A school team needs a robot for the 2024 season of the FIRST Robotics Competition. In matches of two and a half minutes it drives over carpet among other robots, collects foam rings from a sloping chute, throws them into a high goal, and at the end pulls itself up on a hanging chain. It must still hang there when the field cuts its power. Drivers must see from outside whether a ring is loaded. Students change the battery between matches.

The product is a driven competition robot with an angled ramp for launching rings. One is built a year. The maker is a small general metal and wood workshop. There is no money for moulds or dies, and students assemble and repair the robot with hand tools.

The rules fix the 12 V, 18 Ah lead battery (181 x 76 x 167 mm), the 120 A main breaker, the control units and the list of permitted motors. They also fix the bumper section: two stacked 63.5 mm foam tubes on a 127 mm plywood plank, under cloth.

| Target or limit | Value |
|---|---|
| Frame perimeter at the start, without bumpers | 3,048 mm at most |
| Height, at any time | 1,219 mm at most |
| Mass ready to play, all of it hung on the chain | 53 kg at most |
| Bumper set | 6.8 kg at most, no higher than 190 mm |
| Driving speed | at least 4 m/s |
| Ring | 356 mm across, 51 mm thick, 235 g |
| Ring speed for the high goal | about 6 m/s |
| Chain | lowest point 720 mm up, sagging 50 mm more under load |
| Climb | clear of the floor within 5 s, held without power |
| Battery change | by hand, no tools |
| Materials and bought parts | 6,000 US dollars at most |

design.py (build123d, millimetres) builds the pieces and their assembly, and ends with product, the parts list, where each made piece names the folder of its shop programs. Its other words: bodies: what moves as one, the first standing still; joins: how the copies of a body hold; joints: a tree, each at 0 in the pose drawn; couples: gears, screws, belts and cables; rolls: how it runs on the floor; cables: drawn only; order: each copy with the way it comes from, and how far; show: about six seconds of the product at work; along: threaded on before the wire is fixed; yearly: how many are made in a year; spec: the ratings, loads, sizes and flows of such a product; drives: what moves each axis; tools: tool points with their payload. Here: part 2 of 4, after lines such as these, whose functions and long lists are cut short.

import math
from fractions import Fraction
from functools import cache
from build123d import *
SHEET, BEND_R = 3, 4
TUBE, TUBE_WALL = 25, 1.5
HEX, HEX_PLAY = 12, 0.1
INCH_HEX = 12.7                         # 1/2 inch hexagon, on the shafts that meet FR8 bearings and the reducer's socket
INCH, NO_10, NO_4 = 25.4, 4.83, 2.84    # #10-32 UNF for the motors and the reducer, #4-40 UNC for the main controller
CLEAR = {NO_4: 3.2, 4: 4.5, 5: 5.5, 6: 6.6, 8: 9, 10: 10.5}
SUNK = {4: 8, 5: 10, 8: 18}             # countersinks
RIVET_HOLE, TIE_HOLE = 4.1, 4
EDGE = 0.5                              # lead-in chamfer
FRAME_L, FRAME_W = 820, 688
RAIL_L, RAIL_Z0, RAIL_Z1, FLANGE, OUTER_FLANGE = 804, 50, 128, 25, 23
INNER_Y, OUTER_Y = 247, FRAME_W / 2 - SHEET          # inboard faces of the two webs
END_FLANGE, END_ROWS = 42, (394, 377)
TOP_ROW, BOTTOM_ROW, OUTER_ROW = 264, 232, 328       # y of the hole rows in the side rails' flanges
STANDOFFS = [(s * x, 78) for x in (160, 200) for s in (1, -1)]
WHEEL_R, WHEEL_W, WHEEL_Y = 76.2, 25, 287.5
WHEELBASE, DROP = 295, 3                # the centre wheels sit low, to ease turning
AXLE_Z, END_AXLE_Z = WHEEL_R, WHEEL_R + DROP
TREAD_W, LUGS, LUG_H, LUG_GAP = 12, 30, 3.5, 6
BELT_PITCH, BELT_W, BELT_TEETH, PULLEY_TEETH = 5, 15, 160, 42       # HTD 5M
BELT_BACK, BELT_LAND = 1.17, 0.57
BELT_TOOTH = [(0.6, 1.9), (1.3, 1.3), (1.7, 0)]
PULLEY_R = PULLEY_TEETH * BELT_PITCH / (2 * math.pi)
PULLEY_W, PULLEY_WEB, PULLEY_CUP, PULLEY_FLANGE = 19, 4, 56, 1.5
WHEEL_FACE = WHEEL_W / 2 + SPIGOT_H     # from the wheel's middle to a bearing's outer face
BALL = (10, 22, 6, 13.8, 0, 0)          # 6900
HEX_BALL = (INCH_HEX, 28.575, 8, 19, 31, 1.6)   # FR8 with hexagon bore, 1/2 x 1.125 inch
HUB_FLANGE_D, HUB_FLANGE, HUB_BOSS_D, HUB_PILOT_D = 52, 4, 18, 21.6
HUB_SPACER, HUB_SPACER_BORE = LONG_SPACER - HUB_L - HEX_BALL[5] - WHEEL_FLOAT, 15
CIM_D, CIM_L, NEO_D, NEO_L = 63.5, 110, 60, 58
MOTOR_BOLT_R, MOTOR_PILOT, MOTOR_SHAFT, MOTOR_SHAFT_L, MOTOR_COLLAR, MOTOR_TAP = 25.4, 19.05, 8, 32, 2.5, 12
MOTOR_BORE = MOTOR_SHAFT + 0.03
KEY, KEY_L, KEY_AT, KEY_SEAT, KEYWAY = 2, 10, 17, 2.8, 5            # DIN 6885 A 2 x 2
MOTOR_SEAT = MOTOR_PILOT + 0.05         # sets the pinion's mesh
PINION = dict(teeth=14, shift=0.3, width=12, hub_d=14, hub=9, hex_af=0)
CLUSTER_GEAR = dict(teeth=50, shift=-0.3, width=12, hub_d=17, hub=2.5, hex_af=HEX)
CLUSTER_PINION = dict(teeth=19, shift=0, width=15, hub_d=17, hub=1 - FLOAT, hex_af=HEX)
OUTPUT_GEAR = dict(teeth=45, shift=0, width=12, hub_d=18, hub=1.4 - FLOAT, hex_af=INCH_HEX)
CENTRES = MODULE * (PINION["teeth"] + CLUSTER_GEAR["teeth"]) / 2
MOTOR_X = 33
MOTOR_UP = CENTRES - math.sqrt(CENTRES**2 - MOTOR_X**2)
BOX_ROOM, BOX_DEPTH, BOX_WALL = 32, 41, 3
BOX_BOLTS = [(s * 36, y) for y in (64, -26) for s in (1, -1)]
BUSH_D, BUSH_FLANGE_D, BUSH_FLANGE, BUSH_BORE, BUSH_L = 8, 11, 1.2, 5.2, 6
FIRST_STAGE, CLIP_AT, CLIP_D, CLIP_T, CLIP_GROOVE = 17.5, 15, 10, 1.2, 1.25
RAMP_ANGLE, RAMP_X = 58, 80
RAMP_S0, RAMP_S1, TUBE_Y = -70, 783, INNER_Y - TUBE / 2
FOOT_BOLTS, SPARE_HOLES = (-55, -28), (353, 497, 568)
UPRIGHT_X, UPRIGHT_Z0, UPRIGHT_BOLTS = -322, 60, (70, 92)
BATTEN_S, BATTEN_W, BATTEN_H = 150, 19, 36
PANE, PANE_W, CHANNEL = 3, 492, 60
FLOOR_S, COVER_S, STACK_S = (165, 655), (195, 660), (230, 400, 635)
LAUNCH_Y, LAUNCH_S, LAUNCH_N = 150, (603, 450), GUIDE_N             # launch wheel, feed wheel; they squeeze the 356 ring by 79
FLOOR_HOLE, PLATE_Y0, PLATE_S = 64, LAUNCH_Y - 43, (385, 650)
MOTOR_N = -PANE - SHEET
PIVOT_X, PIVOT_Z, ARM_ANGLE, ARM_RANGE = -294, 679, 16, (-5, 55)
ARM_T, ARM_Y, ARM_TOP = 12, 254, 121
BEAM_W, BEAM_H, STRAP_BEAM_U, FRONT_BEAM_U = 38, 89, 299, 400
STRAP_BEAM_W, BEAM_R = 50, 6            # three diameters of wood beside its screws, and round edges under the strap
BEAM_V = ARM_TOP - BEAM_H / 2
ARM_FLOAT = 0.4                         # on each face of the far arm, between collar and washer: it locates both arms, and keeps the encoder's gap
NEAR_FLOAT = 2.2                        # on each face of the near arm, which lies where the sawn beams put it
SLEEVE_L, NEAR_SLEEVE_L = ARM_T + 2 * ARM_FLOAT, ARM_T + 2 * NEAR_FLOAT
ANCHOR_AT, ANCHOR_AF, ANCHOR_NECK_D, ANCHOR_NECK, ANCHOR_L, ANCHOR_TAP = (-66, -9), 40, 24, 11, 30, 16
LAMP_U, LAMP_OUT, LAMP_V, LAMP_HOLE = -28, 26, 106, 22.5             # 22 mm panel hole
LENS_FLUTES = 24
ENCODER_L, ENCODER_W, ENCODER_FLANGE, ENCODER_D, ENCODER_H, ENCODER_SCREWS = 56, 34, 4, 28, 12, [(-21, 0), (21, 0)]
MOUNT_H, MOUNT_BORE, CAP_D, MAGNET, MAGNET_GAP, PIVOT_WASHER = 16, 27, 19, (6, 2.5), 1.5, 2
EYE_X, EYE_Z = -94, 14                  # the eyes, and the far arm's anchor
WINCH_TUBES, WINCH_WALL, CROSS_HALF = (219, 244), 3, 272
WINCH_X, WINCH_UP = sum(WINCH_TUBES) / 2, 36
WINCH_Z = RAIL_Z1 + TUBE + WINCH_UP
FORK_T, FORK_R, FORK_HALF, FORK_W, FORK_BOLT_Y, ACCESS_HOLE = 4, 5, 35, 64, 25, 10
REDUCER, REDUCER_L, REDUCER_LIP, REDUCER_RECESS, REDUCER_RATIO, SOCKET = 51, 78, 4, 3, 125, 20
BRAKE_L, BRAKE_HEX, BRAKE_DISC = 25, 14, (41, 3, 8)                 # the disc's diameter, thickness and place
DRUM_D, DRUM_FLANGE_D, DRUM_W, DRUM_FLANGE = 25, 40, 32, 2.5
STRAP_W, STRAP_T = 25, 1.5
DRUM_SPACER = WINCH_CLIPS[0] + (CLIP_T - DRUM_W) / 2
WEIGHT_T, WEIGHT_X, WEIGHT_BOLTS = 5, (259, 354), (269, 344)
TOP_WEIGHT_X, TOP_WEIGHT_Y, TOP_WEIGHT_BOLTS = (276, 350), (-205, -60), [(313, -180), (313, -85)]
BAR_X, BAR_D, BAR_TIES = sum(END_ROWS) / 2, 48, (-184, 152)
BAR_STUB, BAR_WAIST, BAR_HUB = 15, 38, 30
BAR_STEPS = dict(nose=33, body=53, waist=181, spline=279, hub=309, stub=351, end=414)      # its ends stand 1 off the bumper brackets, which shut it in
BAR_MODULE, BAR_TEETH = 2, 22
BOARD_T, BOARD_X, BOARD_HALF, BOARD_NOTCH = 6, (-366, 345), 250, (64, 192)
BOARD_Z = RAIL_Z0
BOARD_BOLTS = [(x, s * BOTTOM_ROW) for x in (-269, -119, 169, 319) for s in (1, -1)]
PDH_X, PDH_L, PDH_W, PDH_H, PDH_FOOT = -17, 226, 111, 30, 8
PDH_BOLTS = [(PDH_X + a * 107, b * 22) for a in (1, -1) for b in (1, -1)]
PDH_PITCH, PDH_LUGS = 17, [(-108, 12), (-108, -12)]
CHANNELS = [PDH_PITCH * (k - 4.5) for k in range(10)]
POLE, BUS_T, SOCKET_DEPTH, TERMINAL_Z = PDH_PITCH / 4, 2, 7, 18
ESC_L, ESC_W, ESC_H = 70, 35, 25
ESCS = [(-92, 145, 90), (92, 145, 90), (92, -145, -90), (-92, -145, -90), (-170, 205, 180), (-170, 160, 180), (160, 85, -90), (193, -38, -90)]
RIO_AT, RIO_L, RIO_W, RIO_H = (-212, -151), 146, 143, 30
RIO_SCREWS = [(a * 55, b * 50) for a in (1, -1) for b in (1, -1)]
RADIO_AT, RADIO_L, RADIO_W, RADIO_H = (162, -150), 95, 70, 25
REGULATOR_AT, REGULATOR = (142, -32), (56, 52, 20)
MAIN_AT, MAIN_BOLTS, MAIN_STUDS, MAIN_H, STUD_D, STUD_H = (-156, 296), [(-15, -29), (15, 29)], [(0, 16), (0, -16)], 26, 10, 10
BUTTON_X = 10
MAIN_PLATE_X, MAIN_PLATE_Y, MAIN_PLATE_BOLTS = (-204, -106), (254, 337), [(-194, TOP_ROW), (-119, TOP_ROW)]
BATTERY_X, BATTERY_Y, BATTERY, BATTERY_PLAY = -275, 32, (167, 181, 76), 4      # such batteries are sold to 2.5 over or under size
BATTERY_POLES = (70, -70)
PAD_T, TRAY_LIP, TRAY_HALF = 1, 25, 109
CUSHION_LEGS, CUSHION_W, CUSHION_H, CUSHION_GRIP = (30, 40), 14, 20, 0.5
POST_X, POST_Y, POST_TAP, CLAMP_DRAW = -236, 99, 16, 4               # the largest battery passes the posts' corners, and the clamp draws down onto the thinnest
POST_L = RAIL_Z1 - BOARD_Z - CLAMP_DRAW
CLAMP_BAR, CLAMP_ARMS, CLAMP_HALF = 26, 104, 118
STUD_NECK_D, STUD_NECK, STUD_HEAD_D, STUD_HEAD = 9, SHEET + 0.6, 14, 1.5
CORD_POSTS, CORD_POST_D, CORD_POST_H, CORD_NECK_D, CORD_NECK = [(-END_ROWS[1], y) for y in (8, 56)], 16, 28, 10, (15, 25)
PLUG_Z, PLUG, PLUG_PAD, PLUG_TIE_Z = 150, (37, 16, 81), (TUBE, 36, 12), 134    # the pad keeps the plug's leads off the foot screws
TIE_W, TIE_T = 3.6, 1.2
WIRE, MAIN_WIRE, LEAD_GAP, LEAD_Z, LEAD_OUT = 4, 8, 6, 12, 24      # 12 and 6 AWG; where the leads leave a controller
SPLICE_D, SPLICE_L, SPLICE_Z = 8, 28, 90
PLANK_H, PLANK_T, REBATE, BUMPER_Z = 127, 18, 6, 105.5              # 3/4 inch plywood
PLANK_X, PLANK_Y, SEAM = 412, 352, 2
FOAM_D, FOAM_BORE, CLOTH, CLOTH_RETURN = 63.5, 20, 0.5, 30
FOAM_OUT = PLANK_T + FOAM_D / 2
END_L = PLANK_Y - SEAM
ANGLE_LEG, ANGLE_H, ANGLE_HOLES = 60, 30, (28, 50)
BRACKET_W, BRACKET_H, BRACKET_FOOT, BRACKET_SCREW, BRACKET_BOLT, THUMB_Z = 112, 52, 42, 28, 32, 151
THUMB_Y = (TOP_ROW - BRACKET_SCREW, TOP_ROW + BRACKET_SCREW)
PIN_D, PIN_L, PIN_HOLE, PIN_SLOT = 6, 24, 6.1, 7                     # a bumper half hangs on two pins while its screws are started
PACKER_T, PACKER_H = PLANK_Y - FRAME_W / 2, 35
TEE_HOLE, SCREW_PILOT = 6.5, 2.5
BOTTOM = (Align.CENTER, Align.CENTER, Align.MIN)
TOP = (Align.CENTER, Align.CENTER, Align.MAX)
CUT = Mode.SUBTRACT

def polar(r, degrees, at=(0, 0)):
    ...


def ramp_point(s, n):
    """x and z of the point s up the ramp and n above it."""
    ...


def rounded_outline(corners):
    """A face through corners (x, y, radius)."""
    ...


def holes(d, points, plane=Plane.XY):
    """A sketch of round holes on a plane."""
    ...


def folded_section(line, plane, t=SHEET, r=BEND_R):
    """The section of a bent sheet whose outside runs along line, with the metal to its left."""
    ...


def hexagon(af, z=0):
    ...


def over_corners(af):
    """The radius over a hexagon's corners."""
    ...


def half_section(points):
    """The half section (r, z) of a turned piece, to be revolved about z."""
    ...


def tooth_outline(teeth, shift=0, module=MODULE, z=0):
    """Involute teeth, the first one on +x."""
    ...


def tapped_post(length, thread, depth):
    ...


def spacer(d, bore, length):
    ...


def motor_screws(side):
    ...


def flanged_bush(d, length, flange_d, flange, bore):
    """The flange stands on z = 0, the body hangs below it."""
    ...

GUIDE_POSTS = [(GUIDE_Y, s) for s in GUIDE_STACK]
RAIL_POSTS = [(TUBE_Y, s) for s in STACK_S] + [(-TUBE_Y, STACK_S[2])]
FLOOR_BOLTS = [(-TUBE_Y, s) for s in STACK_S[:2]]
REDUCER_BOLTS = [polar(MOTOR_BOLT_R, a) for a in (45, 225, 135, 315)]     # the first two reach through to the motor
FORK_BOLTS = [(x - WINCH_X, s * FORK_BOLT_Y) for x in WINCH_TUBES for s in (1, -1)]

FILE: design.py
def make_winch_drum():
    with BuildPart() as drum:
        Cylinder(DRUM_D / 2, DRUM_W)
        with Locations(*[(0, 0, s * (DRUM_W - DRUM_FLANGE) / 2) for s in (1, -1)]):
            Cylinder(DRUM_FLANGE_D / 2, DRUM_FLANGE)
        extrude(hexagon(INCH_HEX + HEX_PLAY), DRUM_W, both=True, mode=CUT)
        extrude(holes(4, [(0, 0)], Plane.XZ), DRUM_D, mode=CUT)     # M4, for the strap screw
    return drum.part


def make_drum_spacer():
    return spacer(HUB_BOSS_D, HUB_SPACER_BORE, DRUM_SPACER)


def weight_plate(xs, ys, bolts):
    with BuildPart(mode=Mode.PRIVATE) as plate:
        with BuildSketch():
            with Locations((sum(xs) / 2, sum(ys) / 2)):
                RectangleRounded(xs[1] - xs[0], ys[1] - ys[0], 3)
        extrude(amount=WEIGHT_T)
        extrude(holes(CLEAR[5], bolts), WEIGHT_T, mode=CUT)
    return plate.part


WEIGHT_HOLES = [(x, s * TOP_ROW) for x in WEIGHT_BOLTS for s in (1, -1)]


def make_weight_plate():
    return weight_plate(WEIGHT_X, (-CROSS_HALF, CROSS_HALF), WEIGHT_HOLES + TOP_WEIGHT_BOLTS)


def make_top_weight():
    return weight_plate(TOP_WEIGHT_X, TOP_WEIGHT_Y, TOP_WEIGHT_BOLTS)


def shoulder(d, z):
    """The chamfered corner where a diameter ends at z."""
    return [(d / 2, z - EDGE), (d / 2 - EDGE, z)]


BAR_NOSE = [(BAR_STUB / 2 - EDGE, 0), (BAR_STUB / 2, EDGE), (BAR_STUB / 2, BAR_STEPS["nose"]), (BAR_HUB / 2, BAR_STEPS["nose"])]
BAR_BODY = [(BAR_D / 2, BAR_STEPS["body"]), (BAR_D / 2, BAR_STEPS["waist"]), (BAR_WAIST / 2, BAR_STEPS["waist"] + 6), (BAR_WAIST / 2, BAR_STEPS["spline"] - 6), (BAR_D / 2, BAR_STEPS["spline"])]
BAR_TAIL = [*shoulder(BAR_D, BAR_STEPS["hub"]), (BAR_HUB / 2, BAR_STEPS["hub"]), *shoulder(BAR_HUB, BAR_STEPS["stub"]), (BAR_STUB / 2, BAR_STEPS["stub"]), *shoulder(BAR_STUB, BAR_STEPS["end"])]


def make_weight_bar():
    """Stepped bar with a splined collar."""
    with BuildPart() as bar:
        revolve(half_section([(0, 0), *BAR_NOSE, *BAR_BODY, *BAR_TAIL, (0, BAR_STEPS["end"])]), Axis.Z)
        with BuildSketch(Plane.XY.offset(BAR_STEPS["spline"] - 7)):
            Circle(BAR_D / 2 + 1)
            with Locations((0, 0)):
                add(tooth_outline(BAR_TEETH, module=BAR_MODULE), mode=CUT)
        extrude(amount=BAR_STEPS["hub"] - BAR_STEPS["spline"] + 7, mode=CUT)
    return bar.part


# ---------------------------------------------------------------- electronics board and battery mount
def tie_holes(x, y, turn, width):
    return [polar(s * (width + TIE_T) / 2, turn + 90, (x, y)) for s in (1, -1)]


POSTS = [(POST_X, BATTERY_Y + s * POST_Y) for s in (1, -1)]
CLAMP_BOLTS = [(-x, BATTERY_Y + s * CLAMP_ARMS) for x in END_ROWS[1:] for s in (1, -1)]
MAIN_HOLES = [(MAIN_AT[0] - y, MAIN_AT[1] + x) for x, y in MAIN_BOLTS]
RIO_HOLES = [(RIO_AT[0] + x, RIO_AT[1] + y) for x, y in RIO_SCREWS]


def make_board():
    """Hangs under the inner rails, notched round the gearboxes"""
    wide, deep = BOARD_NOTCH
    edge = [(BOARD_X[1], BOARD_HALF), (wide, BOARD_HALF), (wide, deep), (-wide, deep), (-wide, BOARD_HALF), (BOARD_X[0], BOARD_HALF)]
    with BuildPart() as board:
        extrude(rounded_outline([(x, y, 6) for x, y in edge] + [(x, -y, 6) for x, y in edge[::-1]]), BOARD_T, dir=(0, 0, 1))
        extrude(holes(CLEAR[5], BOARD_BOLTS + PDH_BOLTS + POSTS), BOARD_T, mode=CUT)
        extrude(holes(CLEAR[NO_4], RIO_HOLES), BOARD_T, mode=CUT)
        ties = [p for at in ESCS for p in tie_holes(*at, ESC_W)] + tie_holes(*RADIO_AT, 90, RADIO_W) + tie_holes(*REGULATOR_AT, 0, REGULATOR[1])
        extrude(holes(TIE_HOLE, ties), BOARD_T, mode=CUT)
    return board.part


def make_breaker_plate():
    """Lies across the far side rails and holds the main breaker just inside the bumper, open from above"""
    with BuildPart() as plate:
        with BuildSketch():
            with Locations((sum(MAIN_PLATE_X) / 2, sum(MAIN_PLATE_Y) / 2)):
                RectangleRounded(MAIN_PLATE_X[1] - MAIN_PLATE_X[0], MAIN_PLATE_Y[1] - MAIN_PLATE_Y[0], 5)
        extrude(amount=SHEET)
        extrude(holes(CLEAR[5], MAIN_HOLES + MAIN_PLATE_BOLTS), SHEET, mode=CUT)
    return plate.part


def make_battery_tray():
    """The origin lies under the battery's middle"""
    half = BATTERY[0] / 2 + BATTERY_PLAY + SHEET
    with BuildPart() as tray:
        extrude(folded_section([(-half, TRAY_LIP), (-half, 0), (half, 0), (half, TRAY_LIP)], Plane.XZ), TRAY_HALF, both=True)
        extrude(holes(CLEAR[5], [(x - BATTERY_X, y - BATTERY_Y) for x, y in POSTS]), SHEET, mode=CUT)
    return tray.part


def make_battery_pad():
    with BuildPart() as pad:
        with BuildSketch():
            RectangleRounded(BATTERY[0] - 12, BATTERY[1] - 6, 6)
        extrude(amount=PAD_T)
    return pad.part


def make_battery_cushion():
    """Foam round a corner of the battery, which is at the origin; it takes up the battery's size."""
    x, y, grip = -CUSHION_LEGS[0], -CUSHION_LEGS[1], -CUSHION_GRIP
    with BuildPart() as cushion:
        with BuildSketch():
            Polygon((BATTERY_PLAY, CUSHION_W), (x, CUSHION_W), (x, grip), (grip, grip), (grip, y), (BATTERY_PLAY, y), align=None)
        extrude(amount=CUSHION_H / 2, both=True)
    return cushion.part


def make_clamp_pad():
    """Keeps the clamp's metal off the battery."""
    with BuildPart() as pad:
        with BuildSketch():
            RectangleRounded(CLAMP_BAR, BATTERY[1] - 6, 3)
        extrude(amount=PAD_T)
    return pad.part


def make_battery_post():
    return tapped_post(POST_L, 5, POST_TAP)


def make_battery_clamp():
    """A C of sheet. Two thumb screws draw its bar down on the battery; its forked ends slide under two studs on the rear rail."""
    stud, front, gap, slot = -END_ROWS[1], POST_X + CLAMP_BAR / 2, CLAMP_HALF - CLAMP_BAR, STUD_NECK_D + 0.6
    half = [(front, CLAMP_HALF, 10), (stud - 9, CLAMP_HALF, 2), (stud - 9, gap, 2), (front - CLAMP_BAR, gap, 8)]
    with BuildPart() as clamp:
        with BuildSketch():
            add(rounded_outline([(x, BATTERY_Y + y, r) for x, y, r in half] + [(x, BATTERY_Y - y, r) for x, y, r in half[::-1]]))
            with Locations(*[(x - slot, y) for x, y in CLAMP_BOLTS]):
                SlotCenterToCenter(2 * slot, slot, mode=CUT)
        extrude(amount=SHEET)
        extrude(holes(CLEAR[6], POSTS), SHEET, mode=CUT)
    return clamp.part


def make_clamp_stud():
    return flanged_bush(STUD_NECK_D, STUD_NECK, STUD_HEAD_D, STUD_HEAD, CLEAR[5])


def make_cord_post():
    """Leads the shock cord along the rear rail, behind the battery."""
    with BuildPart() as post:
        add(spacer(CORD_POST_D, CLEAR[5], CORD_POST_H))
        with Locations((0, 0, CORD_NECK[0])):
            add(spacer(CORD_POST_D + 1, CORD_NECK_D, CORD_NECK[1] - CORD_NECK[0]), mode=CUT)
    return post.part


def make_plug_pad():
    with BuildPart() as pad:
        with BuildSketch():
            RectangleRounded(*PLUG_PAD[:2], 2)
        extrude(amount=PLUG_PAD[2])
    return pad.part


# ---------------------------------------------------------------- bumpers: x along a plank, y is d, z = 0 at half height
THUMB_HOLES = [(y - SEAM, s * (THUMB_Z - BUMPER_Z)) for y in THUMB_Y for s in (1, -1)]     # top and bottom, so that an end serves either corner
PIN_HOLES = [(TOP_ROW - SEAM, s * (THUMB_Z - BUMPER_Z)) for s in (1, -1)]


def make_side_plank():
    corner = PLANK_X + PLANK_T + SHEET
    with BuildPart() as plank:
        Box(2 * (PLANK_X + PLANK_T), PLANK_T, PLANK_H, align=(Align.CENTER, Align.MIN, Align.CENTER))
        with Locations(*[(s * (PLANK_X + PLANK_T / 2), REBATE / 2, 0) for s in (1, -1)]):
            Box(PLANK_T, REBATE, PLANK_H, mode=CUT)
        extrude(holes(SCREW_PILOT, [(s * (corner - a), 0) for a in ANGLE_HOLES for s in (1, -1)], Plane.XZ), -PLANK_T, mode=CUT)
    return plank.part


def make_end_plank():
    corner = END_L + PLANK_T + SHEET
    with BuildPart() as plank:
        Box(END_L + REBATE, PLANK_T, PLANK_H, align=(Align.MIN, Align.MIN, Align.CENTER))
        extrude(holes(SCREW_PILOT, [(corner - a, 0) for a in ANGLE_HOLES], Plane.XZ), -PLANK_T, mode=CUT)
        extrude(holes(TEE_HOLE, THUMB_HOLES, Plane.XZ), -PLANK_T, mode=CUT)
        extrude(holes(PIN_HOLE, PIN_HOLES, Plane.XZ), -PLANK_T, mode=CUT)
    return plank.part


def make_side_packer():
    """Backs the side plank on the outer rail from corner to corner, above the axle bolts and the bearing"""
    with BuildPart() as packer:
        Box(FRAME_L, PACKER_T, PACKER_H, align=(Align.CENTER, Align.MAX, Align.MAX))
    return packer.part


def make_corner_angle():
    """The origin is its outer corner."""
    with BuildPart() as angle:
        for size in ((ANGLE_LEG, SHEET), (SHEET, ANGLE_LEG)):
            Box(*size, ANGLE_H, align=(Align.MIN, Align.MIN, Align.CENTER))
        with Locations(*ANGLE_SCREWS):
            CounterSinkHole(CLEAR[4] / 2, SUNK[4] / 2, SHEET, 90)
    return angle.part


ANGLE_SCREWS = [Pos(a, 0, 0) * Rot(90, 0, 0) for a in ANGLE_HOLES] + [Pos(0, a, 0) * Rot(0, -90, 0) for a in ANGLE_HOLES]


def mitred(section, x0, x1):
    """A section in y and z, run from x0 to x1 and mitred outward there; an x0 of 0 stays square."""
    with BuildPart(mode=Mode.PRIVATE) as run:
        extrude(section, 2 * x1, both=True)
        split(bisect_by=Plane((x1, 0, 0), z_dir=(1, -1, 0)), keep=Keep.BOTTOM)
        split(bisect_by=Plane((x0, 0, 0), z_dir=(-1, -1 if x0 else 0, 0)), keep=Keep.BOTTOM)
    return run.part


def foam_section():
    with BuildSketch(Plane.YZ, mode=Mode.PRIVATE) as section:
        Circle(FOAM_D / 2)
        Circle(FOAM_BORE / 2, mode=CUT)
    return section.sketch


def make_side_foam():
    return mitred(foam_section(), -PLANK_X - FOAM_OUT, PLANK_X + FOAM_OUT)


def make_end_foam():
    return mitred(foam_section(), 0, END_L + FOAM_OUT)


def padding_outline(grow):
    """Plank and foam as the cloth wraps them, grown by so much."""
    y0, y1, z = -grow, PLANK_T + FOAM_D + grow, PLANK_H / 2 + grow
    return rounded_outline([(y0, -z, CLOTH + grow), (y1, -z, FOAM_D / 2 + grow), (y1, z, FOAM_D / 2 + grow), (y0, z, CLOTH + grow)])


def cloth_section():
    with BuildSketch(Plane.YZ, mode=Mode.PRIVATE) as section:
        add(padding_outline(CLOTH))
        add(padding_outline(0), mode=CUT)
        Rectangle(PLANK_T, PLANK_H - 2 * CLOTH_RETURN, mode=CUT)
    return section.sketch


def make_side_cover():
    return mitred(cloth_section(), -PLANK_X, PLANK_X)


def make_end_cover():
    with BuildPart() as cover:
        add(mitred(cloth_section(), 0, END_L))
        extrude(holes(TEE_HOLE, THUMB_HOLES + PIN_HOLES, Plane.XZ), CLOTH, mode=CUT)
    return cover.part


def make_cover_panel():
    """Closes a bumper half at the seam."""
    with BuildPart() as panel:
        extrude(padding_outline(CLOTH), CLOTH, dir=(0, 0, 1))
    return panel.part


BRACKET_BACK = PLANK_X - CLOTH
BRACKET_HOLES = [(x - BRACKET_BACK, 0) for x in END_ROWS] + [(END_ROWS[1] - BRACKET_BACK, s * BRACKET_BOLT) for s in (1, -1)]


def make_bumper_bracket():
    """A foot and a back with two cheeks, and a slot that the bumper's pin drops into; the origin is the heel, x points outward."""
    half, start, screws, side = BRACKET_W / 2, SHEET + BEND_R + 3, THUMB_Z - RAIL_Z1 - SHEET, PIN_SLOT / 2
    with BuildPart() as bracket:
        extrude(folded_section([(-BRACKET_FOOT, 0), (0, 0), (0, start)], Plane.XZ), half - SHEET - BEND_R, both=True)
        line = [(-BRACKET_FOOT + 8, -half), (0, -half), (0, half), (-BRACKET_FOOT + 8, half)]
        extrude(folded_section(line, Plane.XY.offset(start)), BRACKET_H - start, dir=(0, 0, 1))
        with BuildSketch(Plane.XZ):     # the cheeks' slope
            Polygon((-BRACKET_FOOT + 8, start + 8), (-14, BRACKET_H), (-BRACKET_FOOT + 8, BRACKET_H), align=None)
        extrude(amount=half, both=True, mode=CUT)
        extrude(holes(CLEAR[5], BRACKET_HOLES), SHEET, mode=CUT)
        extrude(holes(CLEAR[6], [(s * BRACKET_SCREW, screws) for s in (1, -1)], Plane.YZ), -SHEET, mode=CUT)
        with BuildSketch(Plane.YZ):
            wall = [(side, screws - PIN_D / 2, 2), (side, BRACKET_H - 6, 0), (side + 4, BRACKET_H, 0)]
            add(rounded_outline(wall + [(-y, z, r) for y, z, r in wall[::-1]]))
        extrude(amount=-SHEET, mode=CUT)
    return bracket.part


# ---------------------------------------------------------------- bought parts
HEX_AF, HEX_HEAD, KEY_AF = {5: 8, 8: 13, 10: 16}, {8: 5.3, 10: 6.4}, {NO_4: 1.59, 4: 2.5, NO_10: 3.18, 5: 3, 6: 4, 8: 5}


@cache
def make_cap_screw(d, length):
    """ISO 4762 and ASME B18.3"""
    head, key = {NO_10: (7.92, 3.97), 5: (8.5, 4), 6: (10.2, 5)}[d]
    with BuildPart() as screw:
        Cylinder(head / 2, d, align=BOTTOM)
        Cylinder(d / 2, length, align=TOP)
        extrude(hexagon(key, d), -d / 2, mode=CUT)
    return screw.part


@cache
def make_button_screw(d, length):
    """ISO 7380 and ASME B18.3"""
    head = {NO_4: 5.41, 4: 7.6, NO_10: 9.17, 5: 9.5, 6: 10.5}[d] / 2
    with BuildPart() as screw:
        revolve(half_section([(0, -length), (d / 2, -length), (d / 2, 0), (head, 0), (head, 0.08 * d), (0.75 * head, 0.36 * d), (0.42 * head, 0.55 * d), (0, 0.55 * d)]), Axis.Z)
        extrude(hexagon(KEY_AF[d], 0.55 * d), -0.4 * d, mode=CUT)
    return screw.part


@cache
def make_hex_bolt(d, length):
    """ISO 4017 and ISO 4014"""
    with BuildPart() as bolt:
        extrude(hexagon(HEX_AF[d]), HEX_HEAD[d])
        Cylinder(d / 2, length, align=TOP)
    return bolt.part


@cache
def make_lock_nut(d):
    """ISO 7040"""
    body, height = {5: (4.7, 6.2), 10: (8.4, 11.4)}[d]
    with BuildPart() as nut:
        extrude(hexagon(HEX_AF[d]), body)
        Cylinder(0.46 * HEX_AF[d], height, align=BOTTOM)
        Cylinder(d / 2, height, align=BOTTOM, mode=CUT)
    return nut.part


@cache
def make_sunk_screw(d, length, head, point):
    """Countersunk: wood screws with a point, ISO 10642 without."""
    with BuildPart() as screw:
        tip = [(0.2, -length), (d / 2, point - length)] if point else [(d / 2, -length)]
        revolve(half_section([(0, -length), *tip, (d / 2, (d - head) / 2), (head / 2, 0), (0, 0)]), Axis.Z)
        extrude(hexagon(0.6 * d), -0.4 * d, mode=CUT)
    return screw.part


def make_tapping_screw():
    with BuildPart() as screw:
        revolve(half_section([(0, -19), (0.4, -19), (2.1, -15.6), (2.1, 0), (4, 0), (4, 2), (2.6, 3.5), (0, 3.5)]), Axis.Z)
    return screw.part


def make_thumb_screw():
    with BuildPart() as screw:
        revolve(half_section([(0, -20), (2.5, -20), (2.5, 0), (5, 0), (5, 7.5), (10, 7.5), (10, 11.5), (0, 11.5)]), Axis.Z)
        with Locations((0, 0, 9.5)), PolarLocations(10, 18):
            Box(0.8, 0.8, 4, rotation=(0, 0, 45), mode=CUT)
    return screw.part


def make_eye_bolt():
    with BuildPart() as bolt:
        with Locations((0, 0, EYE_Z)):
            Torus(10, 2.25, rotation=(0, 90, 0))
        Cylinder(5.5, 5, align=BOTTOM)
        Cylinder(2.5, 11, align=TOP)
    return bolt.part


def make_rivet():
    """4 mm steel blind rivet, set in a gusset and a tube wall."""
    grip = SHEET + TUBE_WALL
    with BuildPart() as rivet:
        revolve(half_section([(0, 0.5), (1.2, 0.5), (1.2, 1.7), (2.7, 1.4), (4.2, 0.6), (4.2, 0), (2, 0), (2, -grip), (2.9, -grip - 1.2), (2.2, -grip - 4), (0, -grip - 5)]), Axis.Z)
    return rivet.part


def make_tee_nut():
    with BuildPart() as nut:
        Cylinder(8.5, 1.2, align=BOTTOM)
        Cylinder(TEE_HOLE / 2, 6.8, align=TOP)
        with PolarLocations(8.5, 4):    # the gaps that the prongs, which lie in the wood, were bent from
            Box(7, 2.5, 1.2, align=BOTTOM, mode=CUT)
        Cylinder(2.5, 20, mode=CUT)
    return nut.part


def make_staple():
    with BuildPart() as staple:
        with Locations((0, 0, 0.6)):
            Box(11.4, 0.75, 8, align=TOP)
        Box(10.2, 0.75, 8, align=TOP, mode=CUT)
    return staple.part


@cache
def make_dowel(d, length):
    """ISO 2338"""
    with BuildPart() as pin:
        Cylinder(d / 2, length, align=BOTTOM)
        chamfer(pin.edges().filter_by(GeomType.CIRCLE), d / 10)
    return pin.part


def make_key():
    with BuildPart() as key:
        with BuildSketch():
            SlotOverall(KEY_L, KEY)
        extrude(amount=KEY)
    return key.part


def make_push_ring():
    """Toothed washer that bites on a plain shaft."""
    with BuildPart() as ring:
        add(spacer(15, MOTOR_SHAFT, 0.8))
        with PolarLocations(MOTOR_SHAFT / 2, 6):
            Box(3, 0.8, 2, mode=CUT)
    return ring.part


def make_e_clip():
    with BuildPart() as clip:
        add(spacer(20, CLIP_D, CLIP_T))
        Box(12, 8.5, CLIP_T, align=(Align.MIN, Align.CENTER, Align.MIN), mode=CUT)
    return clip.part


@cache
def make_inner_ring(size):
    """A plain bearing stands on z = 0; a flanged one has its flange there."""
    bore, _, width, ring, _, flange = size
    z = flange - width if flange else 0
    with BuildPart() as inner:
        with Locations((0, 0, z)):
            Cylinder(ring / 2, width, align=BOTTOM)
        extrude(hexagon(bore + 0.05, z) if size == HEX_BALL else holes(bore, [(0, 0)], Plane.XY.offset(z)), width, mode=CUT)
    return inner.part


@cache
def make_outer_ring(size):
    _, outside, width, ring, flange_d, flange = size
    z0, z1, r = (flange - width, flange, outside / 2) if flange else (0, width, outside / 2)
    rim = [(r, z0), (r, 0), (flange_d / 2, 0), (flange_d / 2, z1)] if flange else [(r, z0), (r, z1)]
    with BuildPart() as outer:      # with its balls and shields
        revolve(half_section([(ring / 2 + 0.05, z0 + 0.3), (r - 1.5, z0 + 0.3), (r - 1.5, z0), *rim, (r - 1.5, z1), (r - 1.5, z1 - 0.3), (ring / 2 + 0.05, z1 - 0.3)]), Axis.Z)
    return outer.part

def make_belt():
    """The pulleys' axes are at the origin and at x = WHEELBASE."""
    def along(s, h):
        lap, s = divmod(s, WHEELBASE + math.pi * PULLEY_R)
        x, y = (s - WHEELBASE / 2, PULLEY_R + h) if s < WHEELBASE else polar(PULLEY_R + h, 90 - math.degrees((s - WHEELBASE) / PULLEY_R), (WHEELBASE / 2, 0))
        return (WHEELBASE / 2 - x, -y) if lap else (WHEELBASE / 2 + x, y)

    tooth = [(-u, h) for u, h in BELT_TOOTH[::-1]] + BELT_TOOTH
    inside = [along((k + 0.5) * BELT_PITCH + u, -BELT_LAND - h) for k in range(BELT_TEETH) for u, h in tooth]
    with BuildPart() as belt:
        with BuildSketch():
            with Locations((WHEELBASE / 2, 0)):
                SlotCenterToCenter(WHEELBASE, 2 * (PULLEY_R + BELT_BACK))
            add(Face(Wire.make_polygon(inside[::-1])), mode=CUT)
        extrude(amount=BELT_W / 2, both=True)
    return belt.part


def motor_case(d, length, caps):
    """The face is z = 0 and the shaft points up."""
    r, pilot, bore = d / 2, MOTOR_PILOT / 2, MOTOR_SHAFT / 2 + 0.05
    seams = [p for z in caps for p in ((r, -z + 0.5), (r - 0.5, -z), (r, -z - 0.5))]
    with BuildPart(mode=Mode.PRIVATE) as case:
        revolve(half_section([(bore, 2), (pilot, 2), (pilot, 0), (r - 1, 0), (r, -1), *seams, (r, 3 - length), (r - 3, -length), (0, -length), (0, 3 - length),
                              (bore, 3 - length), (bore, 12 - length), (r - 10, 12 - length), (r - 10, -14), (bore, -14)]), Axis.Z)
        with PolarLocations(MOTOR_BOLT_R, 2):
            Cylinder(NO_10 / 2, MOTOR_TAP, align=TOP, mode=CUT)
    return case.part


def motor_rotor(d, length):
    r, shaft = d / 2 - 10.5, MOTOR_SHAFT / 2
    with BuildPart(mode=Mode.PRIVATE) as rotor:
        revolve(half_section([(0, MOTOR_SHAFT_L), (shaft - EDGE, MOTOR_SHAFT_L), (shaft, MOTOR_SHAFT_L - EDGE), (shaft, MOTOR_COLLAR), (6, MOTOR_COLLAR), (6, 2.1), (shaft, 2.1),
                              (shaft, -15), (r, -15), (r, 13 - length), (shaft, 13 - length), (shaft, 4 - length), (0, 4 - length)]), Axis.Z)
        with BuildSketch(Plane.YZ.offset(KEY_SEAT)):
            with Locations((0, KEY_AT)):
                SlotOverall(KEY_L, KEY, rotation=90)
        extrude(amount=KEY, mode=CUT)
    return rotor.part


def make_cim_case():
    return motor_case(CIM_D, CIM_L, (12, CIM_L - 12))


def make_cim_rotor():
    return motor_rotor(CIM_D, CIM_L)


def make_neo_case():
    return motor_case(NEO_D, NEO_L, (13,))


def make_neo_rotor():
    return motor_rotor(NEO_D, NEO_L)


def make_brake_case():
    """A stage between motor and reducer, with the CIM face on both sides; z = 0 is the motor's face."""
    d, t, z = BRAKE_DISC
    with BuildPart() as case:
        with BuildSketch():
            RectangleRounded(REDUCER, REDUCER, 7)
        extrude(amount=BRAKE_L)
        chamfer(case.edges().group_by(Axis.Z)[-1], EDGE)
        Cylinder(MOTOR_PILOT / 2, BRAKE_L + 2, align=BOTTOM)
        Cylinder(MOTOR_SEAT / 2, z, align=BOTTOM, mode=CUT)
        Cylinder(over_corners(BRAKE_HEX) + 0.4, BRAKE_L + 2, align=BOTTOM, mode=CUT)
        extrude(holes(d + 1, [(0, 0)], Plane.XY.offset(z - 0.1)), t + 0.2, mode=CUT)       # released
        extrude(holes(CLEAR[5], REDUCER_BOLTS[:2]), BRAKE_L, mode=CUT)
    return case.part


def make_brake_disc():
    d, t, z = BRAKE_DISC
    with BuildPart() as disc:
        extrude(holes(d, [(0, 0)], Plane.XY.offset(z)), t)
        extrude(hexagon(BRAKE_HEX + 0.05, z), t, mode=CUT)
    return disc.part


def make_reducer_case():
    """Three stacked stages; z = 0 is the input face."""
    with BuildPart() as case:
        with BuildSketch():
            RectangleRounded(REDUCER, REDUCER, 7)
        extrude(amount=REDUCER_L)
        with BuildSketch(*[Plane.XY.offset(z) for z in (20, 34, 48, 62)]):      # seams between the stages
            Rectangle(REDUCER + 1, REDUCER + 1)
            RectangleRounded(REDUCER - 1, REDUCER - 1, 6.5, mode=CUT)
        extrude(amount=0.8, mode=CUT)
        Cylinder(MOTOR_SEAT / 2, REDUCER_L, align=BOTTOM, mode=CUT)
        with Locations((0, 0, REDUCER_RECESS)):
            Cylinder(11.05, REDUCER_L - 2 * REDUCER_RECESS - REDUCER_LIP, align=BOTTOM, mode=CUT)
            Cylinder(10.05, REDUCER_L, align=BOTTOM, mode=CUT)
        with Locations((0, 0, REDUCER_L)):
            Cylinder(HEX_BALL[1] / 2 + 0.03, REDUCER_RECESS, align=TOP, mode=CUT)
        extrude(holes(CLEAR[5], REDUCER_BOLTS[:2]), REDUCER_L, mode=CUT)
        extrude(holes(NO_10, REDUCER_BOLTS[2:], Plane.XY.offset(REDUCER_L)), -MOTOR_TAP, mode=CUT)
    return case.part


def make_reducer_input():
    """Keyed to the motor's shaft, with a hexagon for the brake's disc; z = 0 is the motor's face."""
    with BuildPart() as coupler:
        extrude(hexagon(BRAKE_HEX, MOTOR_COLLAR), BRAKE_L + REDUCER_RECESS)
        with Locations((0, 0, BRAKE_L + REDUCER_RECESS + 0.05)):
            Cylinder(11, 35.5, align=BOTTOM)
        Cylinder(MOTOR_BORE / 2, MOTOR_SHAFT_L + 1, align=BOTTOM, mode=CUT)
        Box(KEYWAY, KEY, MOTOR_SHAFT_L + 1, align=(Align.MIN, Align.CENTER, Align.MIN), mode=CUT)
    return coupler.part


def make_reducer_output():
    nose = REDUCER_L - REDUCER_RECESS
    with BuildPart() as carrier:
        with Locations((0, 0, nose)):
            Cylinder(10, SOCKET, align=TOP)
        with Locations((0, 0, nose - REDUCER_LIP - 0.05)):          # its own bearing keeps it in the case
            Cylinder(11, 32, align=TOP)
        extrude(hexagon(INCH_HEX + 0.05, nose), -SOCKET, mode=CUT)
    return carrier.part


def make_encoder():
    """Reads the magnet through its flat underside."""
    with BuildPart() as encoder:
        with BuildSketch():
            SlotOverall(ENCODER_L, ENCODER_W)
        extrude(amount=ENCODER_FLANGE)
        Cylinder(ENCODER_D / 2, ENCODER_H, align=BOTTOM)
        fillet(encoder.edges().group_by(Axis.Z)[-1], 2)
        with Locations(*[(u, v, ENCODER_FLANGE) for u, v in ENCODER_SCREWS]):
            CounterSinkHole(CLEAR[4] / 2, SUNK[4] / 2, ENCODER_FLANGE, 90)
    return encoder.part


def make_magnet():
    with BuildPart() as magnet:
        Cylinder(MAGNET[0] / 2, MAGNET[1], align=TOP)
    return magnet.part


def make_strap_turn():
    """The strap's last turn on the drum, with the hole for its screw."""
    with BuildPart() as turn:
        with Locations((0, 0, -STRAP_W / 2)):
            add(spacer(DRUM_D + 2 * STRAP_T, DRUM_D, STRAP_W))
        extrude(holes(CLEAR[4], [(0, 0)], Plane.XZ), DRUM_D, mode=CUT)
    return turn.part


def make_strap_loop():
    """The strap's other end, round the beam."""
    with BuildPart() as loop:
        with BuildSketch():
            RectangleRounded(STRAP_BEAM_W + 2 * STRAP_T, BEAM_H + 2 * STRAP_T, BEAM_R + STRAP_T)
            RectangleRounded(STRAP_BEAM_W, BEAM_H, BEAM_R, mode=CUT)
        extrude(amount=STRAP_W / 2, both=True)
    return loop.part


@cache
def make_tie(wide, high, band=TIE_W, foot=None):
    """A cable tie round a bundle that is wide along y and stands high on z = 0; foot is the width of a tube under the battery plug, flush with its +y side."""
    side = (foot or wide) / 2
    bottom = [(side - wide, high - PLUG[1]), (-side, 0)] if foot else [(-side, 0)]
    with BuildPart() as tie:
        with BuildSketch(Plane.YZ):
            bundle = Polygon((side, 0), (side, high), (side - wide, high), *bottom, align=None)
            offset(amount=TIE_T)
            add(bundle, mode=CUT)
        extrude(amount=band / 2, both=True)
        with Locations((0, side - 4, high + TIE_T)):
            Box(6, 6, 4, align=BOTTOM)
    return tie.part


LENS_BEAD = [(19, 24), (19, 26), (19.5, 26), (19.5, 26.8), (19, 28)]


def make_lamp_body():
    """z = 0 seats on the panel."""
    with BuildPart() as body:
        revolve(half_section([(0, 24), (17.8, 24), (17.8, 28), *LENS_BEAD[::-1], (23, 24), (23, 4), (20, 0), (11, 0), (11, -20), (9, -20), (9, -32), (0, -32)]), Axis.Z)
    return body.part


def make_lamp_lens():
    with BuildPart() as lens:
        with Locations((0, 0, 24)):
            Cone(23, 21.5, 28, align=BOTTOM)
        fillet(lens.edges().group_by(Axis.Z)[-1], 7)
        with Locations((0, 0, 26)), PolarLocations(22.9, LENS_FLUTES):
            Cylinder(1.5, 26, align=BOTTOM, mode=CUT)
        revolve(half_section([(0, 24), *LENS_BEAD, (19, 46), (0, 46)]), Axis.Z, mode=CUT)
    return lens.part


def make_lamp_nut():
    with BuildPart() as nut:
        add(spacer(30, 22, 10))
        with PolarLocations(15.5, 8):
            Cylinder(1.5, 10, align=BOTTOM, mode=CUT)
    return nut.part


# Each row of channels is the other turned round: seen from outside, plus lies to the right of minus.
HUB_TERMINALS = [Pos(x - s * (POLE - 1), s * (PDH_W / 2 - 18), PDH_H - SOCKET_DEPTH) for x in CHANNELS for s in (1, -1)]


# The hub's conductors
@cache
def make_minus_bus():
    """From the battery's minus stud to the minus terminal of every channel."""
    (x0, y0), floor = PDH_LUGS[0], 4
    with BuildPart() as bus:
        with Locations((x0 - 6, 0, floor)):
            Box(CHANNELS[-1] + POLE - x0 + 8, 32, BUS_T, align=(Align.MIN, Align.CENTER, Align.MIN))
        with Locations((x0, y0, floor)):
            Cylinder(5, PDH_H + 8 - floor, align=BOTTOM)
        for s in (1, -1):
            with Locations(*[(x + s * POLE, s * PDH_W / 4, floor) for x in CHANNELS]):
                Box(4, PDH_W / 2 - 12, BUS_T, align=BOTTOM)
                with Locations((0, s * (PDH_W / 4 - 4), 0)):
                    Box(4, 8, TERMINAL_Z, align=BOTTOM)
    return bus.part


@cache
def make_plus_bus():
    """From the battery's plus stud to the inner blade of every breaker."""
    (x0, y0), top = PDH_LUGS[1], PDH_H - SOCKET_DEPTH
    with BuildPart() as bus:
        with Locations((0, 0, top)):
            Box(len(CHANNELS) * PDH_PITCH, 26, BUS_T, align=TOP)
        with Locations((x0 / 2, y0 + 2, top)):
            Box(-x0, 6, BUS_T, align=TOP)
        with Locations((x0, y0, top - BUS_T)):
            Cylinder(5, PDH_H + 8 - top + BUS_T, align=BOTTOM)
    return bus.part


@cache
def make_hub_terminal():
    """From a breaker's outer blade to the channel's plus terminal."""
    with BuildPart() as terminal:
        Box(6, 36, 8, align=TOP)
    return terminal.part


def make_power_hub():
    with BuildPart() as hub:
        with BuildSketch():
            with Locations((PDH_X, 0)):
                RectangleRounded(PDH_L, PDH_W, 8)
        extrude(amount=PDH_H)
        extrude(holes(CLEAR[5], PDH_BOLTS), PDH_H, mode=CUT)
        extrude(holes(13, PDH_BOLTS, Plane.XY.offset(PDH_FOOT)), PDH_H, mode=CUT)
        with Locations(*[(x, y, PDH_H) for x, y in PDH_LUGS]):       # shrouds of the battery studs
            Box(16, 16, 8, align=BOTTOM)
        with Locations(*[(x, s * 16, PDH_H) for x in CHANNELS for s in (1, -1)]):     # breaker sockets
            Box(4, 14, SOCKET_DEPTH, align=TOP, mode=CUT)
        add([make_minus_bus(), make_plus_bus(), *(at * make_hub_terminal() for at in HUB_TERMINALS)], mode=CUT)
    return hub.part


def make_hub_levers():
    """One row of lever terminals, two to a channel."""
    with BuildPart() as row:
        Box(10 * PDH_PITCH, 22, 2, align=BOTTOM)
        with Locations(*[(x + s * POLE, 0, 0) for x in CHANNELS for s in (1, -1)]):
            Box(6, 20, 7, align=BOTTOM)
    return row.part


def make_breaker():
    with BuildPart() as breaker:
        Box(6, 20, 16, align=BOTTOM)
        Box(4, 14, SOCKET_DEPTH, align=TOP)
    return breaker.part


def make_controller():
    """Supply leads at -x, with plus on the +y side; motor leads at +x; CAN and sensor sockets on top."""
    with BuildPart() as controller:
        Box(ESC_L, ESC_W, ESC_H, align=BOTTOM)
        fillet(controller.edges().filter_by(Axis.Z), 4)
        with Locations(*[(s * 24, 0, ESC_H) for s in (1, -1)]):
            Box(7, 22, 3, align=TOP, mode=CUT)
        with Locations(*[(x, 0, ESC_H) for x in (-14, -9, 9, 14)]):
            Box(2, ESC_W, 1.5, align=TOP, mode=CUT)
    return controller.part


def make_main_controller():
    with BuildPart() as rio:
        Box(RIO_L, RIO_W, RIO_H, align=BOTTOM)
        fillet(rio.edges().filter_by(Axis.Z), 10)
        chamfer(rio.edges().group_by(Axis.Z)[-1], 3)
        with Locations((0, 0, RIO_H)):                              # pin rows, expansion port, sockets
            with Locations((-5, 58), (-5, -58)):
                Box(90, 10, 8, align=TOP, mode=CUT)
            Box(10, 50, 8, align=TOP, mode=CUT)
            with Locations((58, -40), (58, -14), (58, 14), (58, 40), (-58, -40)):
                Box(12, 16, 4, align=TOP, mode=CUT)
        extrude(holes(NO_4, RIO_SCREWS), 8, mode=CUT)
    return rio.part


def make_radio():
    with BuildPart() as radio:
        Box(RADIO_L, RADIO_W, RADIO_H, align=BOTTOM)
        fillet(radio.edges().filter_by(Axis.Z), 14)
        with Locations((RADIO_L / 2, 10, 12), (RADIO_L / 2, -10, 12)):
            Box(6, 14, 12, mode=CUT)
    return radio.part


def make_regulator():
    """Supply terminals at -x, the radio's at +x."""
    with BuildPart() as module:
        Box(*REGULATOR, align=BOTTOM)
        fillet(module.edges().filter_by(Axis.Z), 5)
        with Locations(*[(s * 20, 0, REGULATOR[2]) for s in (1, -1)]):
            Box(8, 36, 4, align=TOP, mode=CUT)
    return module.part


def make_main_breaker():
    with BuildPart() as breaker:
        with BuildSketch():
            RectangleRounded(48, 74, 6)
        extrude(amount=PDH_FOOT)
        Box(36, 44, MAIN_H, align=BOTTOM)
        extrude(holes(CLEAR[5], MAIN_BOLTS), PDH_FOOT, mode=CUT)
        extrude(holes(STUD_D, MAIN_STUDS), MAIN_H + STUD_H)
        with Locations((BUTTON_X, 0, MAIN_H)):
            add(make_breaker_button(), mode=CUT)
    return breaker.part


def make_stud_boot():
    """Rubber cap over a live stud and its lug; the lead comes in at -x."""
    with BuildPart() as boot:
        Cylinder(STUD_D / 2 + 2, STUD_H + 2, align=BOTTOM)
        Box(18, MAIN_WIRE + 3, STUD_H + 1, align=(Align.MAX, Align.CENTER, Align.MIN))
        Cylinder(STUD_D / 2 - 0.3, STUD_H, align=BOTTOM, mode=CUT)      # stretched 6 % over the stud
        extrude(holes(MAIN_WIRE + 0.2, [(0, STUD_H / 2)], Plane.YZ), -18, mode=CUT)
    return boot.part


def make_breaker_button():
    with BuildPart() as button:
        Cylinder(6, 8, align=BOTTOM)
        fillet(button.edges().group_by(Axis.Z)[-1], 1.5)
        Cylinder(4, 4, align=TOP)
        with Locations((0, 0, -4)):     # the bead that keeps it in the case
            Cylinder(4.5, 1.5, align=BOTTOM)
    return button.part


def make_battery():
    """On its side, with the terminal tabs toward +x."""
    with BuildPart() as battery:
        Box(*BATTERY, align=BOTTOM)
        fillet(battery.edges(), 3)
        with Locations(*[(BATTERY[0] / 2 + 6, y, 55) for y in BATTERY_POLES]):
            Box(14, 12, 4, align=TOP)
    return battery.part


def make_splice():
    """Insulated crimp on a motor lead."""
    return spacer(SPLICE_D, WIRE + 0.2, SPLICE_L)


def make_battery_plug():
    """Both halves, mated; the lower one is the robot's."""
    with BuildPart() as plug:
        Box(*PLUG)
        fillet(plug.edges().filter_by(Axis.Z), 2)
        with Locations(*[(0, -PLUG[1] / 2, s * PLUG[2] / 3) for s in (1, -1)]):
            Box(4, 4, PLUG[2] / 3, mode=CUT)
        with BuildSketch():             # the seam between them
            Rectangle(*PLUG[:2])
            RectangleRounded(PLUG[0] - 1, PLUG[1] - 1, 1.5, mode=CUT)
        extrude(amount=0.4, both=True, mode=CUT)
    return plug.part


# ---------------------------------------------------------------- where the copies sit
def inward(x, y, z):
    """Local z points to -y, local y up."""
    return Pos(x, y, z) * Rot(90, 0, 0)


def outward(x, y, z):
    return Pos(x, y, z) * Rot(-90, 0, 0)


def spun(degrees):
    return Rot(0, 0, degrees)


def up(z):
    return Pos(0, 0, z)


FLIP = Rot(180, 0, 0)
SIDES = (Location(), spun(180))         # the right drive and bumper are the left ones turned round
LEFT_RIGHT = (1, -1)


def both(places):
    return [side * place for side in SIDES for place in places]


def facing_out(s, x, y, z):
    """On the left (s = 1) or right side, with local z pointing away from the middle."""
    return outward(x, y, z) if s > 0 else inward(x, -y, z)


def meshed(driver, driven, turn, toward):
    """The angle of a gear whose mate, turned by turn, sees it in the direction toward."""
    return toward + 180 - 180 / driven["teeth"] - (turn - toward) * driver["teeth"] / driven["teeth"]


RAMP = Plane((RAMP_X, 0, RAIL_Z1), x_dir=(0, 1, 0), z_dir=(math.sin(math.radians(RAMP_ANGLE)), 0, math.cos(math.radians(RAMP_ANGLE)))).location
ARM = inward(PIVOT_X, 0, PIVOT_Z) * spun(ARM_ANGLE)
GEARBOX = inward(0, INNER_Y, AXLE_Z)
CLUSTER_TURN = meshed(OUTPUT_GEAR, CLUSTER_PINION, 0, 90)
CLUSTER = GEARBOX * Pos(0, CENTRES) * spun(CLUSTER_TURN)
MOTOR_AXES = [GEARBOX * Pos(s * MOTOR_X, MOTOR_UP) for s in (1, -1)]
PINIONS = [axis * spun(meshed(CLUSTER_GEAR, PINION, CLUSTER_TURN, math.degrees(math.atan2(MOTOR_UP - CENTRES, s * MOTOR_X)))) for axis, s in zip(MOTOR_AXES, (1, -1))]
LAUNCHERS = [RAMP * Pos(LAUNCH_Y, s, MOTOR_N) for s in LAUNCH_S]
ROTORS = both([p * up(BOX_DEPTH) * FLIP for p in PINIONS]) + LAUNCHERS
END_AXLES = [inward(s * WHEELBASE, WHEEL_Y, END_AXLE_Z) for s in (1, -1)]
CENTRE = inward(0, WHEEL_Y, AXLE_Z)
WHEELS = [CENTRE, *END_AXLES]
PULLEYS = [at * up(WHEEL_W / 2) for at in (CENTRE, CENTRE * FLIP * spun(60), END_AXLES[0], END_AXLES[1] * FLIP)]
WHEEL_BEARINGS = both([at * up(z) for at in END_AXLES for z in (WHEEL_FACE - BALL[2], -WHEEL_FACE)])
BOX_BEARINGS = both([at * up(BOX_ROOM) for at in (GEARBOX, CLUSTER)])
HEX_BEARINGS = both([GEARBOX, inward(0, OUTER_Y, AXLE_Z)])
FLANGED_BEARINGS = both([CLUSTER])
WINCH_BEARINGS = [facing_out(s, WINCH_X, FORK_HALF, WINCH_Z) * FLIP for s in LEFT_RIGHT]
MOTOR_BUSHES = both([GEARBOX * Pos(x, y, BOX_DEPTH - BUSH_L) * FLIP for s in (1, -1) for x, y in motor_screws(s)])
BELT_SLOPE = math.degrees(math.asin(DROP / WHEELBASE))
BELT_OFF = WHEEL_W / 2 + PULLEY_W / 2
REDUCER_AT = outward(WINCH_X, -FORK_HALF - FORK_T - REDUCER_L, WINCH_Z)
NEO_AT = REDUCER_AT * up(-BRAKE_L)
DRUM = outward(WINCH_X, -CLIP_T / 2, WINCH_Z)
STRAP_SCREW = DRUM * Rot(90, 0, 0) * up(DRUM_D / 2 + STRAP_T)
LAMP_FOOT = ARM * Pos(LAMP_U, LAMP_V, ARM_Y + ARM_T)
LAMP = LAMP_FOOT * up(LAMP_OUT) * Rot(-90, 0, 0)
ENCODER = ARM * FLIP * up(ARM_Y + ARM_T + MOUNT_H)
CHEEKS = [ARM * Pos(STRAP_BEAM_U, BEAM_V) * Rot(0, turn, 0) * up(-ARM_Y) for turn in (0, 180)]      # far and near
ESC_AT = [Pos(x, y, BOARD_Z) * spun(turn) for x, y, turn in ESCS]
RIO, RADIO, REGULATOR_ON = Pos(*RIO_AT, BOARD_Z), Pos(*RADIO_AT, BOARD_Z) * spun(90), Pos(*REGULATOR_AT, BOARD_Z)
MAIN = Pos(*MAIN_AT, RAIL_Z1 + SHEET) * spun(90)
BATTERY_AT = Pos(BATTERY_X, BATTERY_Y, BOARD_Z + SHEET + PAD_T)
PLUG_AT = Pos(UPRIGHT_X + (PLUG[0] - TUBE) / 2, INNER_Y - TUBE - PLUG_PAD[2] - PLUG[1] / 2, PLUG_Z)      # flush behind, where the shock cord passes
SIDE_BUMPER = Pos(0, PLANK_Y, BUMPER_Z)
END_BUMPERS = [Pos(PLANK_X, SEAM, BUMPER_Z) * spun(90) * FLIP, Pos(-PLANK_X, SEAM, BUMPER_Z) * spun(90)]
ANGLES = [Pos(s * (PLANK_X + PLANK_T + SHEET), PLANK_Y + PLANK_T + SHEET, BUMPER_Z) * spun(turn) for s, turn in ((1, 180), (-1, 270))]
DECK = RAIL_Z1 + SHEET                  # top of the end rails
BRACKETS = both([Pos(BRACKET_BACK, s * TOP_ROW, DECK) for s in LEFT_RIGHT])
BRACKET_SCREWS = [at * Pos(x, y, SHEET) for at in BRACKETS for x, y in BRACKET_HOLES[:2]]      # these also join end rail and inner rail
BRACKET_SHORT = [at * Pos(x, y, SHEET) for at in BRACKETS for x, y in BRACKET_HOLES[2:]]
INNER_CORNERS = both([Pos(s * END_ROWS[0], BOTTOM_ROW, RAIL_Z0 - SHEET) * FLIP for s in (1, -1)])
OUTER_TOPS = both([Pos(s * END_ROWS[0], OUTER_ROW, DECK) for s in (1, -1)])
OUTER_BOTTOMS = both([Pos(s * END_ROWS[0], OUTER_ROW, RAIL_Z0 - SHEET) * FLIP for s in (1, -1)])
FOOT_HOLES = [(UPRIGHT_X, z) for z in UPRIGHT_BOLTS] + [ramp_point(f, TUBE / 2) for f in FOOT_BOLTS]
FEET = [facing_out(s, x, INNER_Y + SHEET, z) for s in LEFT_RIGHT for x, z in FOOT_HOLES]
BOX_SCREWS = both([GEARBOX * Pos(x, y, -SHEET) * FLIP for x, y in BOX_BOLTS])
TUBE_SCREWS = [Pos(x, s * TOP_ROW, RAIL_Z1 + TUBE) for x in WINCH_TUBES for s in LEFT_RIGHT]
FORK_SCREWS = [Pos(WINCH_X + x, y, RAIL_Z1 + TUBE + FORK_T) for x, y in FORK_BOLTS]
WEIGHT_SCREWS = [Pos(x, y, RAIL_Z1 + WEIGHT_T) for x, y in WEIGHT_HOLES]
TOP_WEIGHT_SCREWS = [Pos(x, y, RAIL_Z1 + 2 * WEIGHT_T) for x, y in TOP_WEIGHT_BOLTS]
BOARD_SCREWS = [Pos(x, y, BOARD_Z - BOARD_T) * FLIP for x, y in BOARD_BOLTS]
POST_SCREWS = [Pos(x, y, BOARD_Z - BOARD_T) * FLIP for x, y in POSTS]
UNIT_SCREWS = [Pos(x, y, BOARD_Z + PDH_FOOT) for x, y in PDH_BOLTS]
MAIN_SCREWS = [MAIN * Pos(x, y, PDH_FOOT) for x, y in MAIN_BOLTS]
MAIN_PLATE_SCREWS = [Pos(x, y, RAIL_Z1 + SHEET) for x, y in MAIN_PLATE_BOLTS]
CLAMP_STUDS = [Pos(x, y, DECK + STUD_NECK) for x, y in CLAMP_BOLTS]
CORD_SCREWS = [Pos(x, y, DECK + CORD_POST_H) for x, y in CORD_POSTS]
STACKS = [RAMP * Pos(y, s, CHANNEL + PANE) for y, s in GUIDE_POSTS + RAIL_POSTS]
GUIDE_SCREWS = [RAMP * Pos(y, s, -PANE) * FLIP for y, s in GUIDE_POSTS]
RAIL_SCREWS = [RAMP * Pos(y, s, MOTOR_N if y > 0 and s > PLATE_S[0] else -PANE) * FLIP for y, s in RAIL_POSTS]      # two also carry the motor plate
FLOOR_SCREWS = [RAMP * Pos(y, s, TUBE) for y, s in FLOOR_BOLTS]
BATTEN_SCREWS = [RAMP * Pos(s * TUBE_Y, BATTEN_S, TUBE + BATTEN_H) for s in LEFT_RIGHT]
EYES = [Pos(EYE_X, s * TOP_ROW, RAIL_Z1) * spun(90) for s in LEFT_RIGHT]      # the rings stand along the rails, so that the cord pulls in their plane
PIVOTS = [facing_out(s, PIVOT_X, ARM_Y - play, PIVOT_Z) for s, play in zip(LEFT_RIGHT, (ARM_FLOAT, NEAR_FLOAT))]      # far and near
SLEEVE_ENDS = [at * up(length) for at, length in zip(PIVOTS, (SLEEVE_L, NEAR_SLEEVE_L))]
ANCHORS = [ARM * Pos(*ANCHOR_AT) * face * up(ARM_Y) for face in (Location(), FLIP)]       # near and far, on the arms' inner faces
BAR_Z = DECK + BAR_D / 2
STAPLE_Z = PLANK_H / 2 - 10


def nuts(screws, grip):
    return [at * up(-grip) * FLIP for at in screws]


def lifted(places, z):
    return [at * up(z) for at in places]


def frame_sleeves(y):
    """Two in an upright's foot, two in a ramp rail's foot, and four along that rail."""
    return [outward(x, y - TUBE / 2 + TUBE_WALL, z) for x, z in FOOT_HOLES] + [RAMP * Pos(y, s, TUBE_WALL) for s in (BATTEN_S, *STACK_S)]


AT = {
    # chassis
    "Inner rail": both([Pos(0, INNER_Y)]), "Outer rail": both([Pos(0, OUTER_Y)]), "End rail": both([Pos(FRAME_L / 2, 0)]),
    "Inner corner screw": INNER_CORNERS, "Inner corner nut": nuts(INNER_CORNERS, 2 * SHEET),
    "Outer corner screw": OUTER_TOPS + OUTER_BOTTOMS, "Outer corner nut": nuts(OUTER_TOPS + OUTER_BOTTOMS, 2 * SHEET),
    "Standoff": both([outward(x, INNER_Y + SHEET, z) for x, z in STANDOFFS]),
    "Inner standoff screw": both([inward(x, INNER_Y, z) for x, z in STANDOFFS]),
    "Outer standoff screw": both([outward(x, OUTER_Y + SHEET, z) for x, z in STANDOFFS]),
    # wheels
    "Wheel": both(WHEELS),
    "Tread": both([at * turn * up(WHEEL_W / 2 - TREAD_W) for at in WHEELS for turn in (Location(), FLIP * spun(180 / LUGS))]),
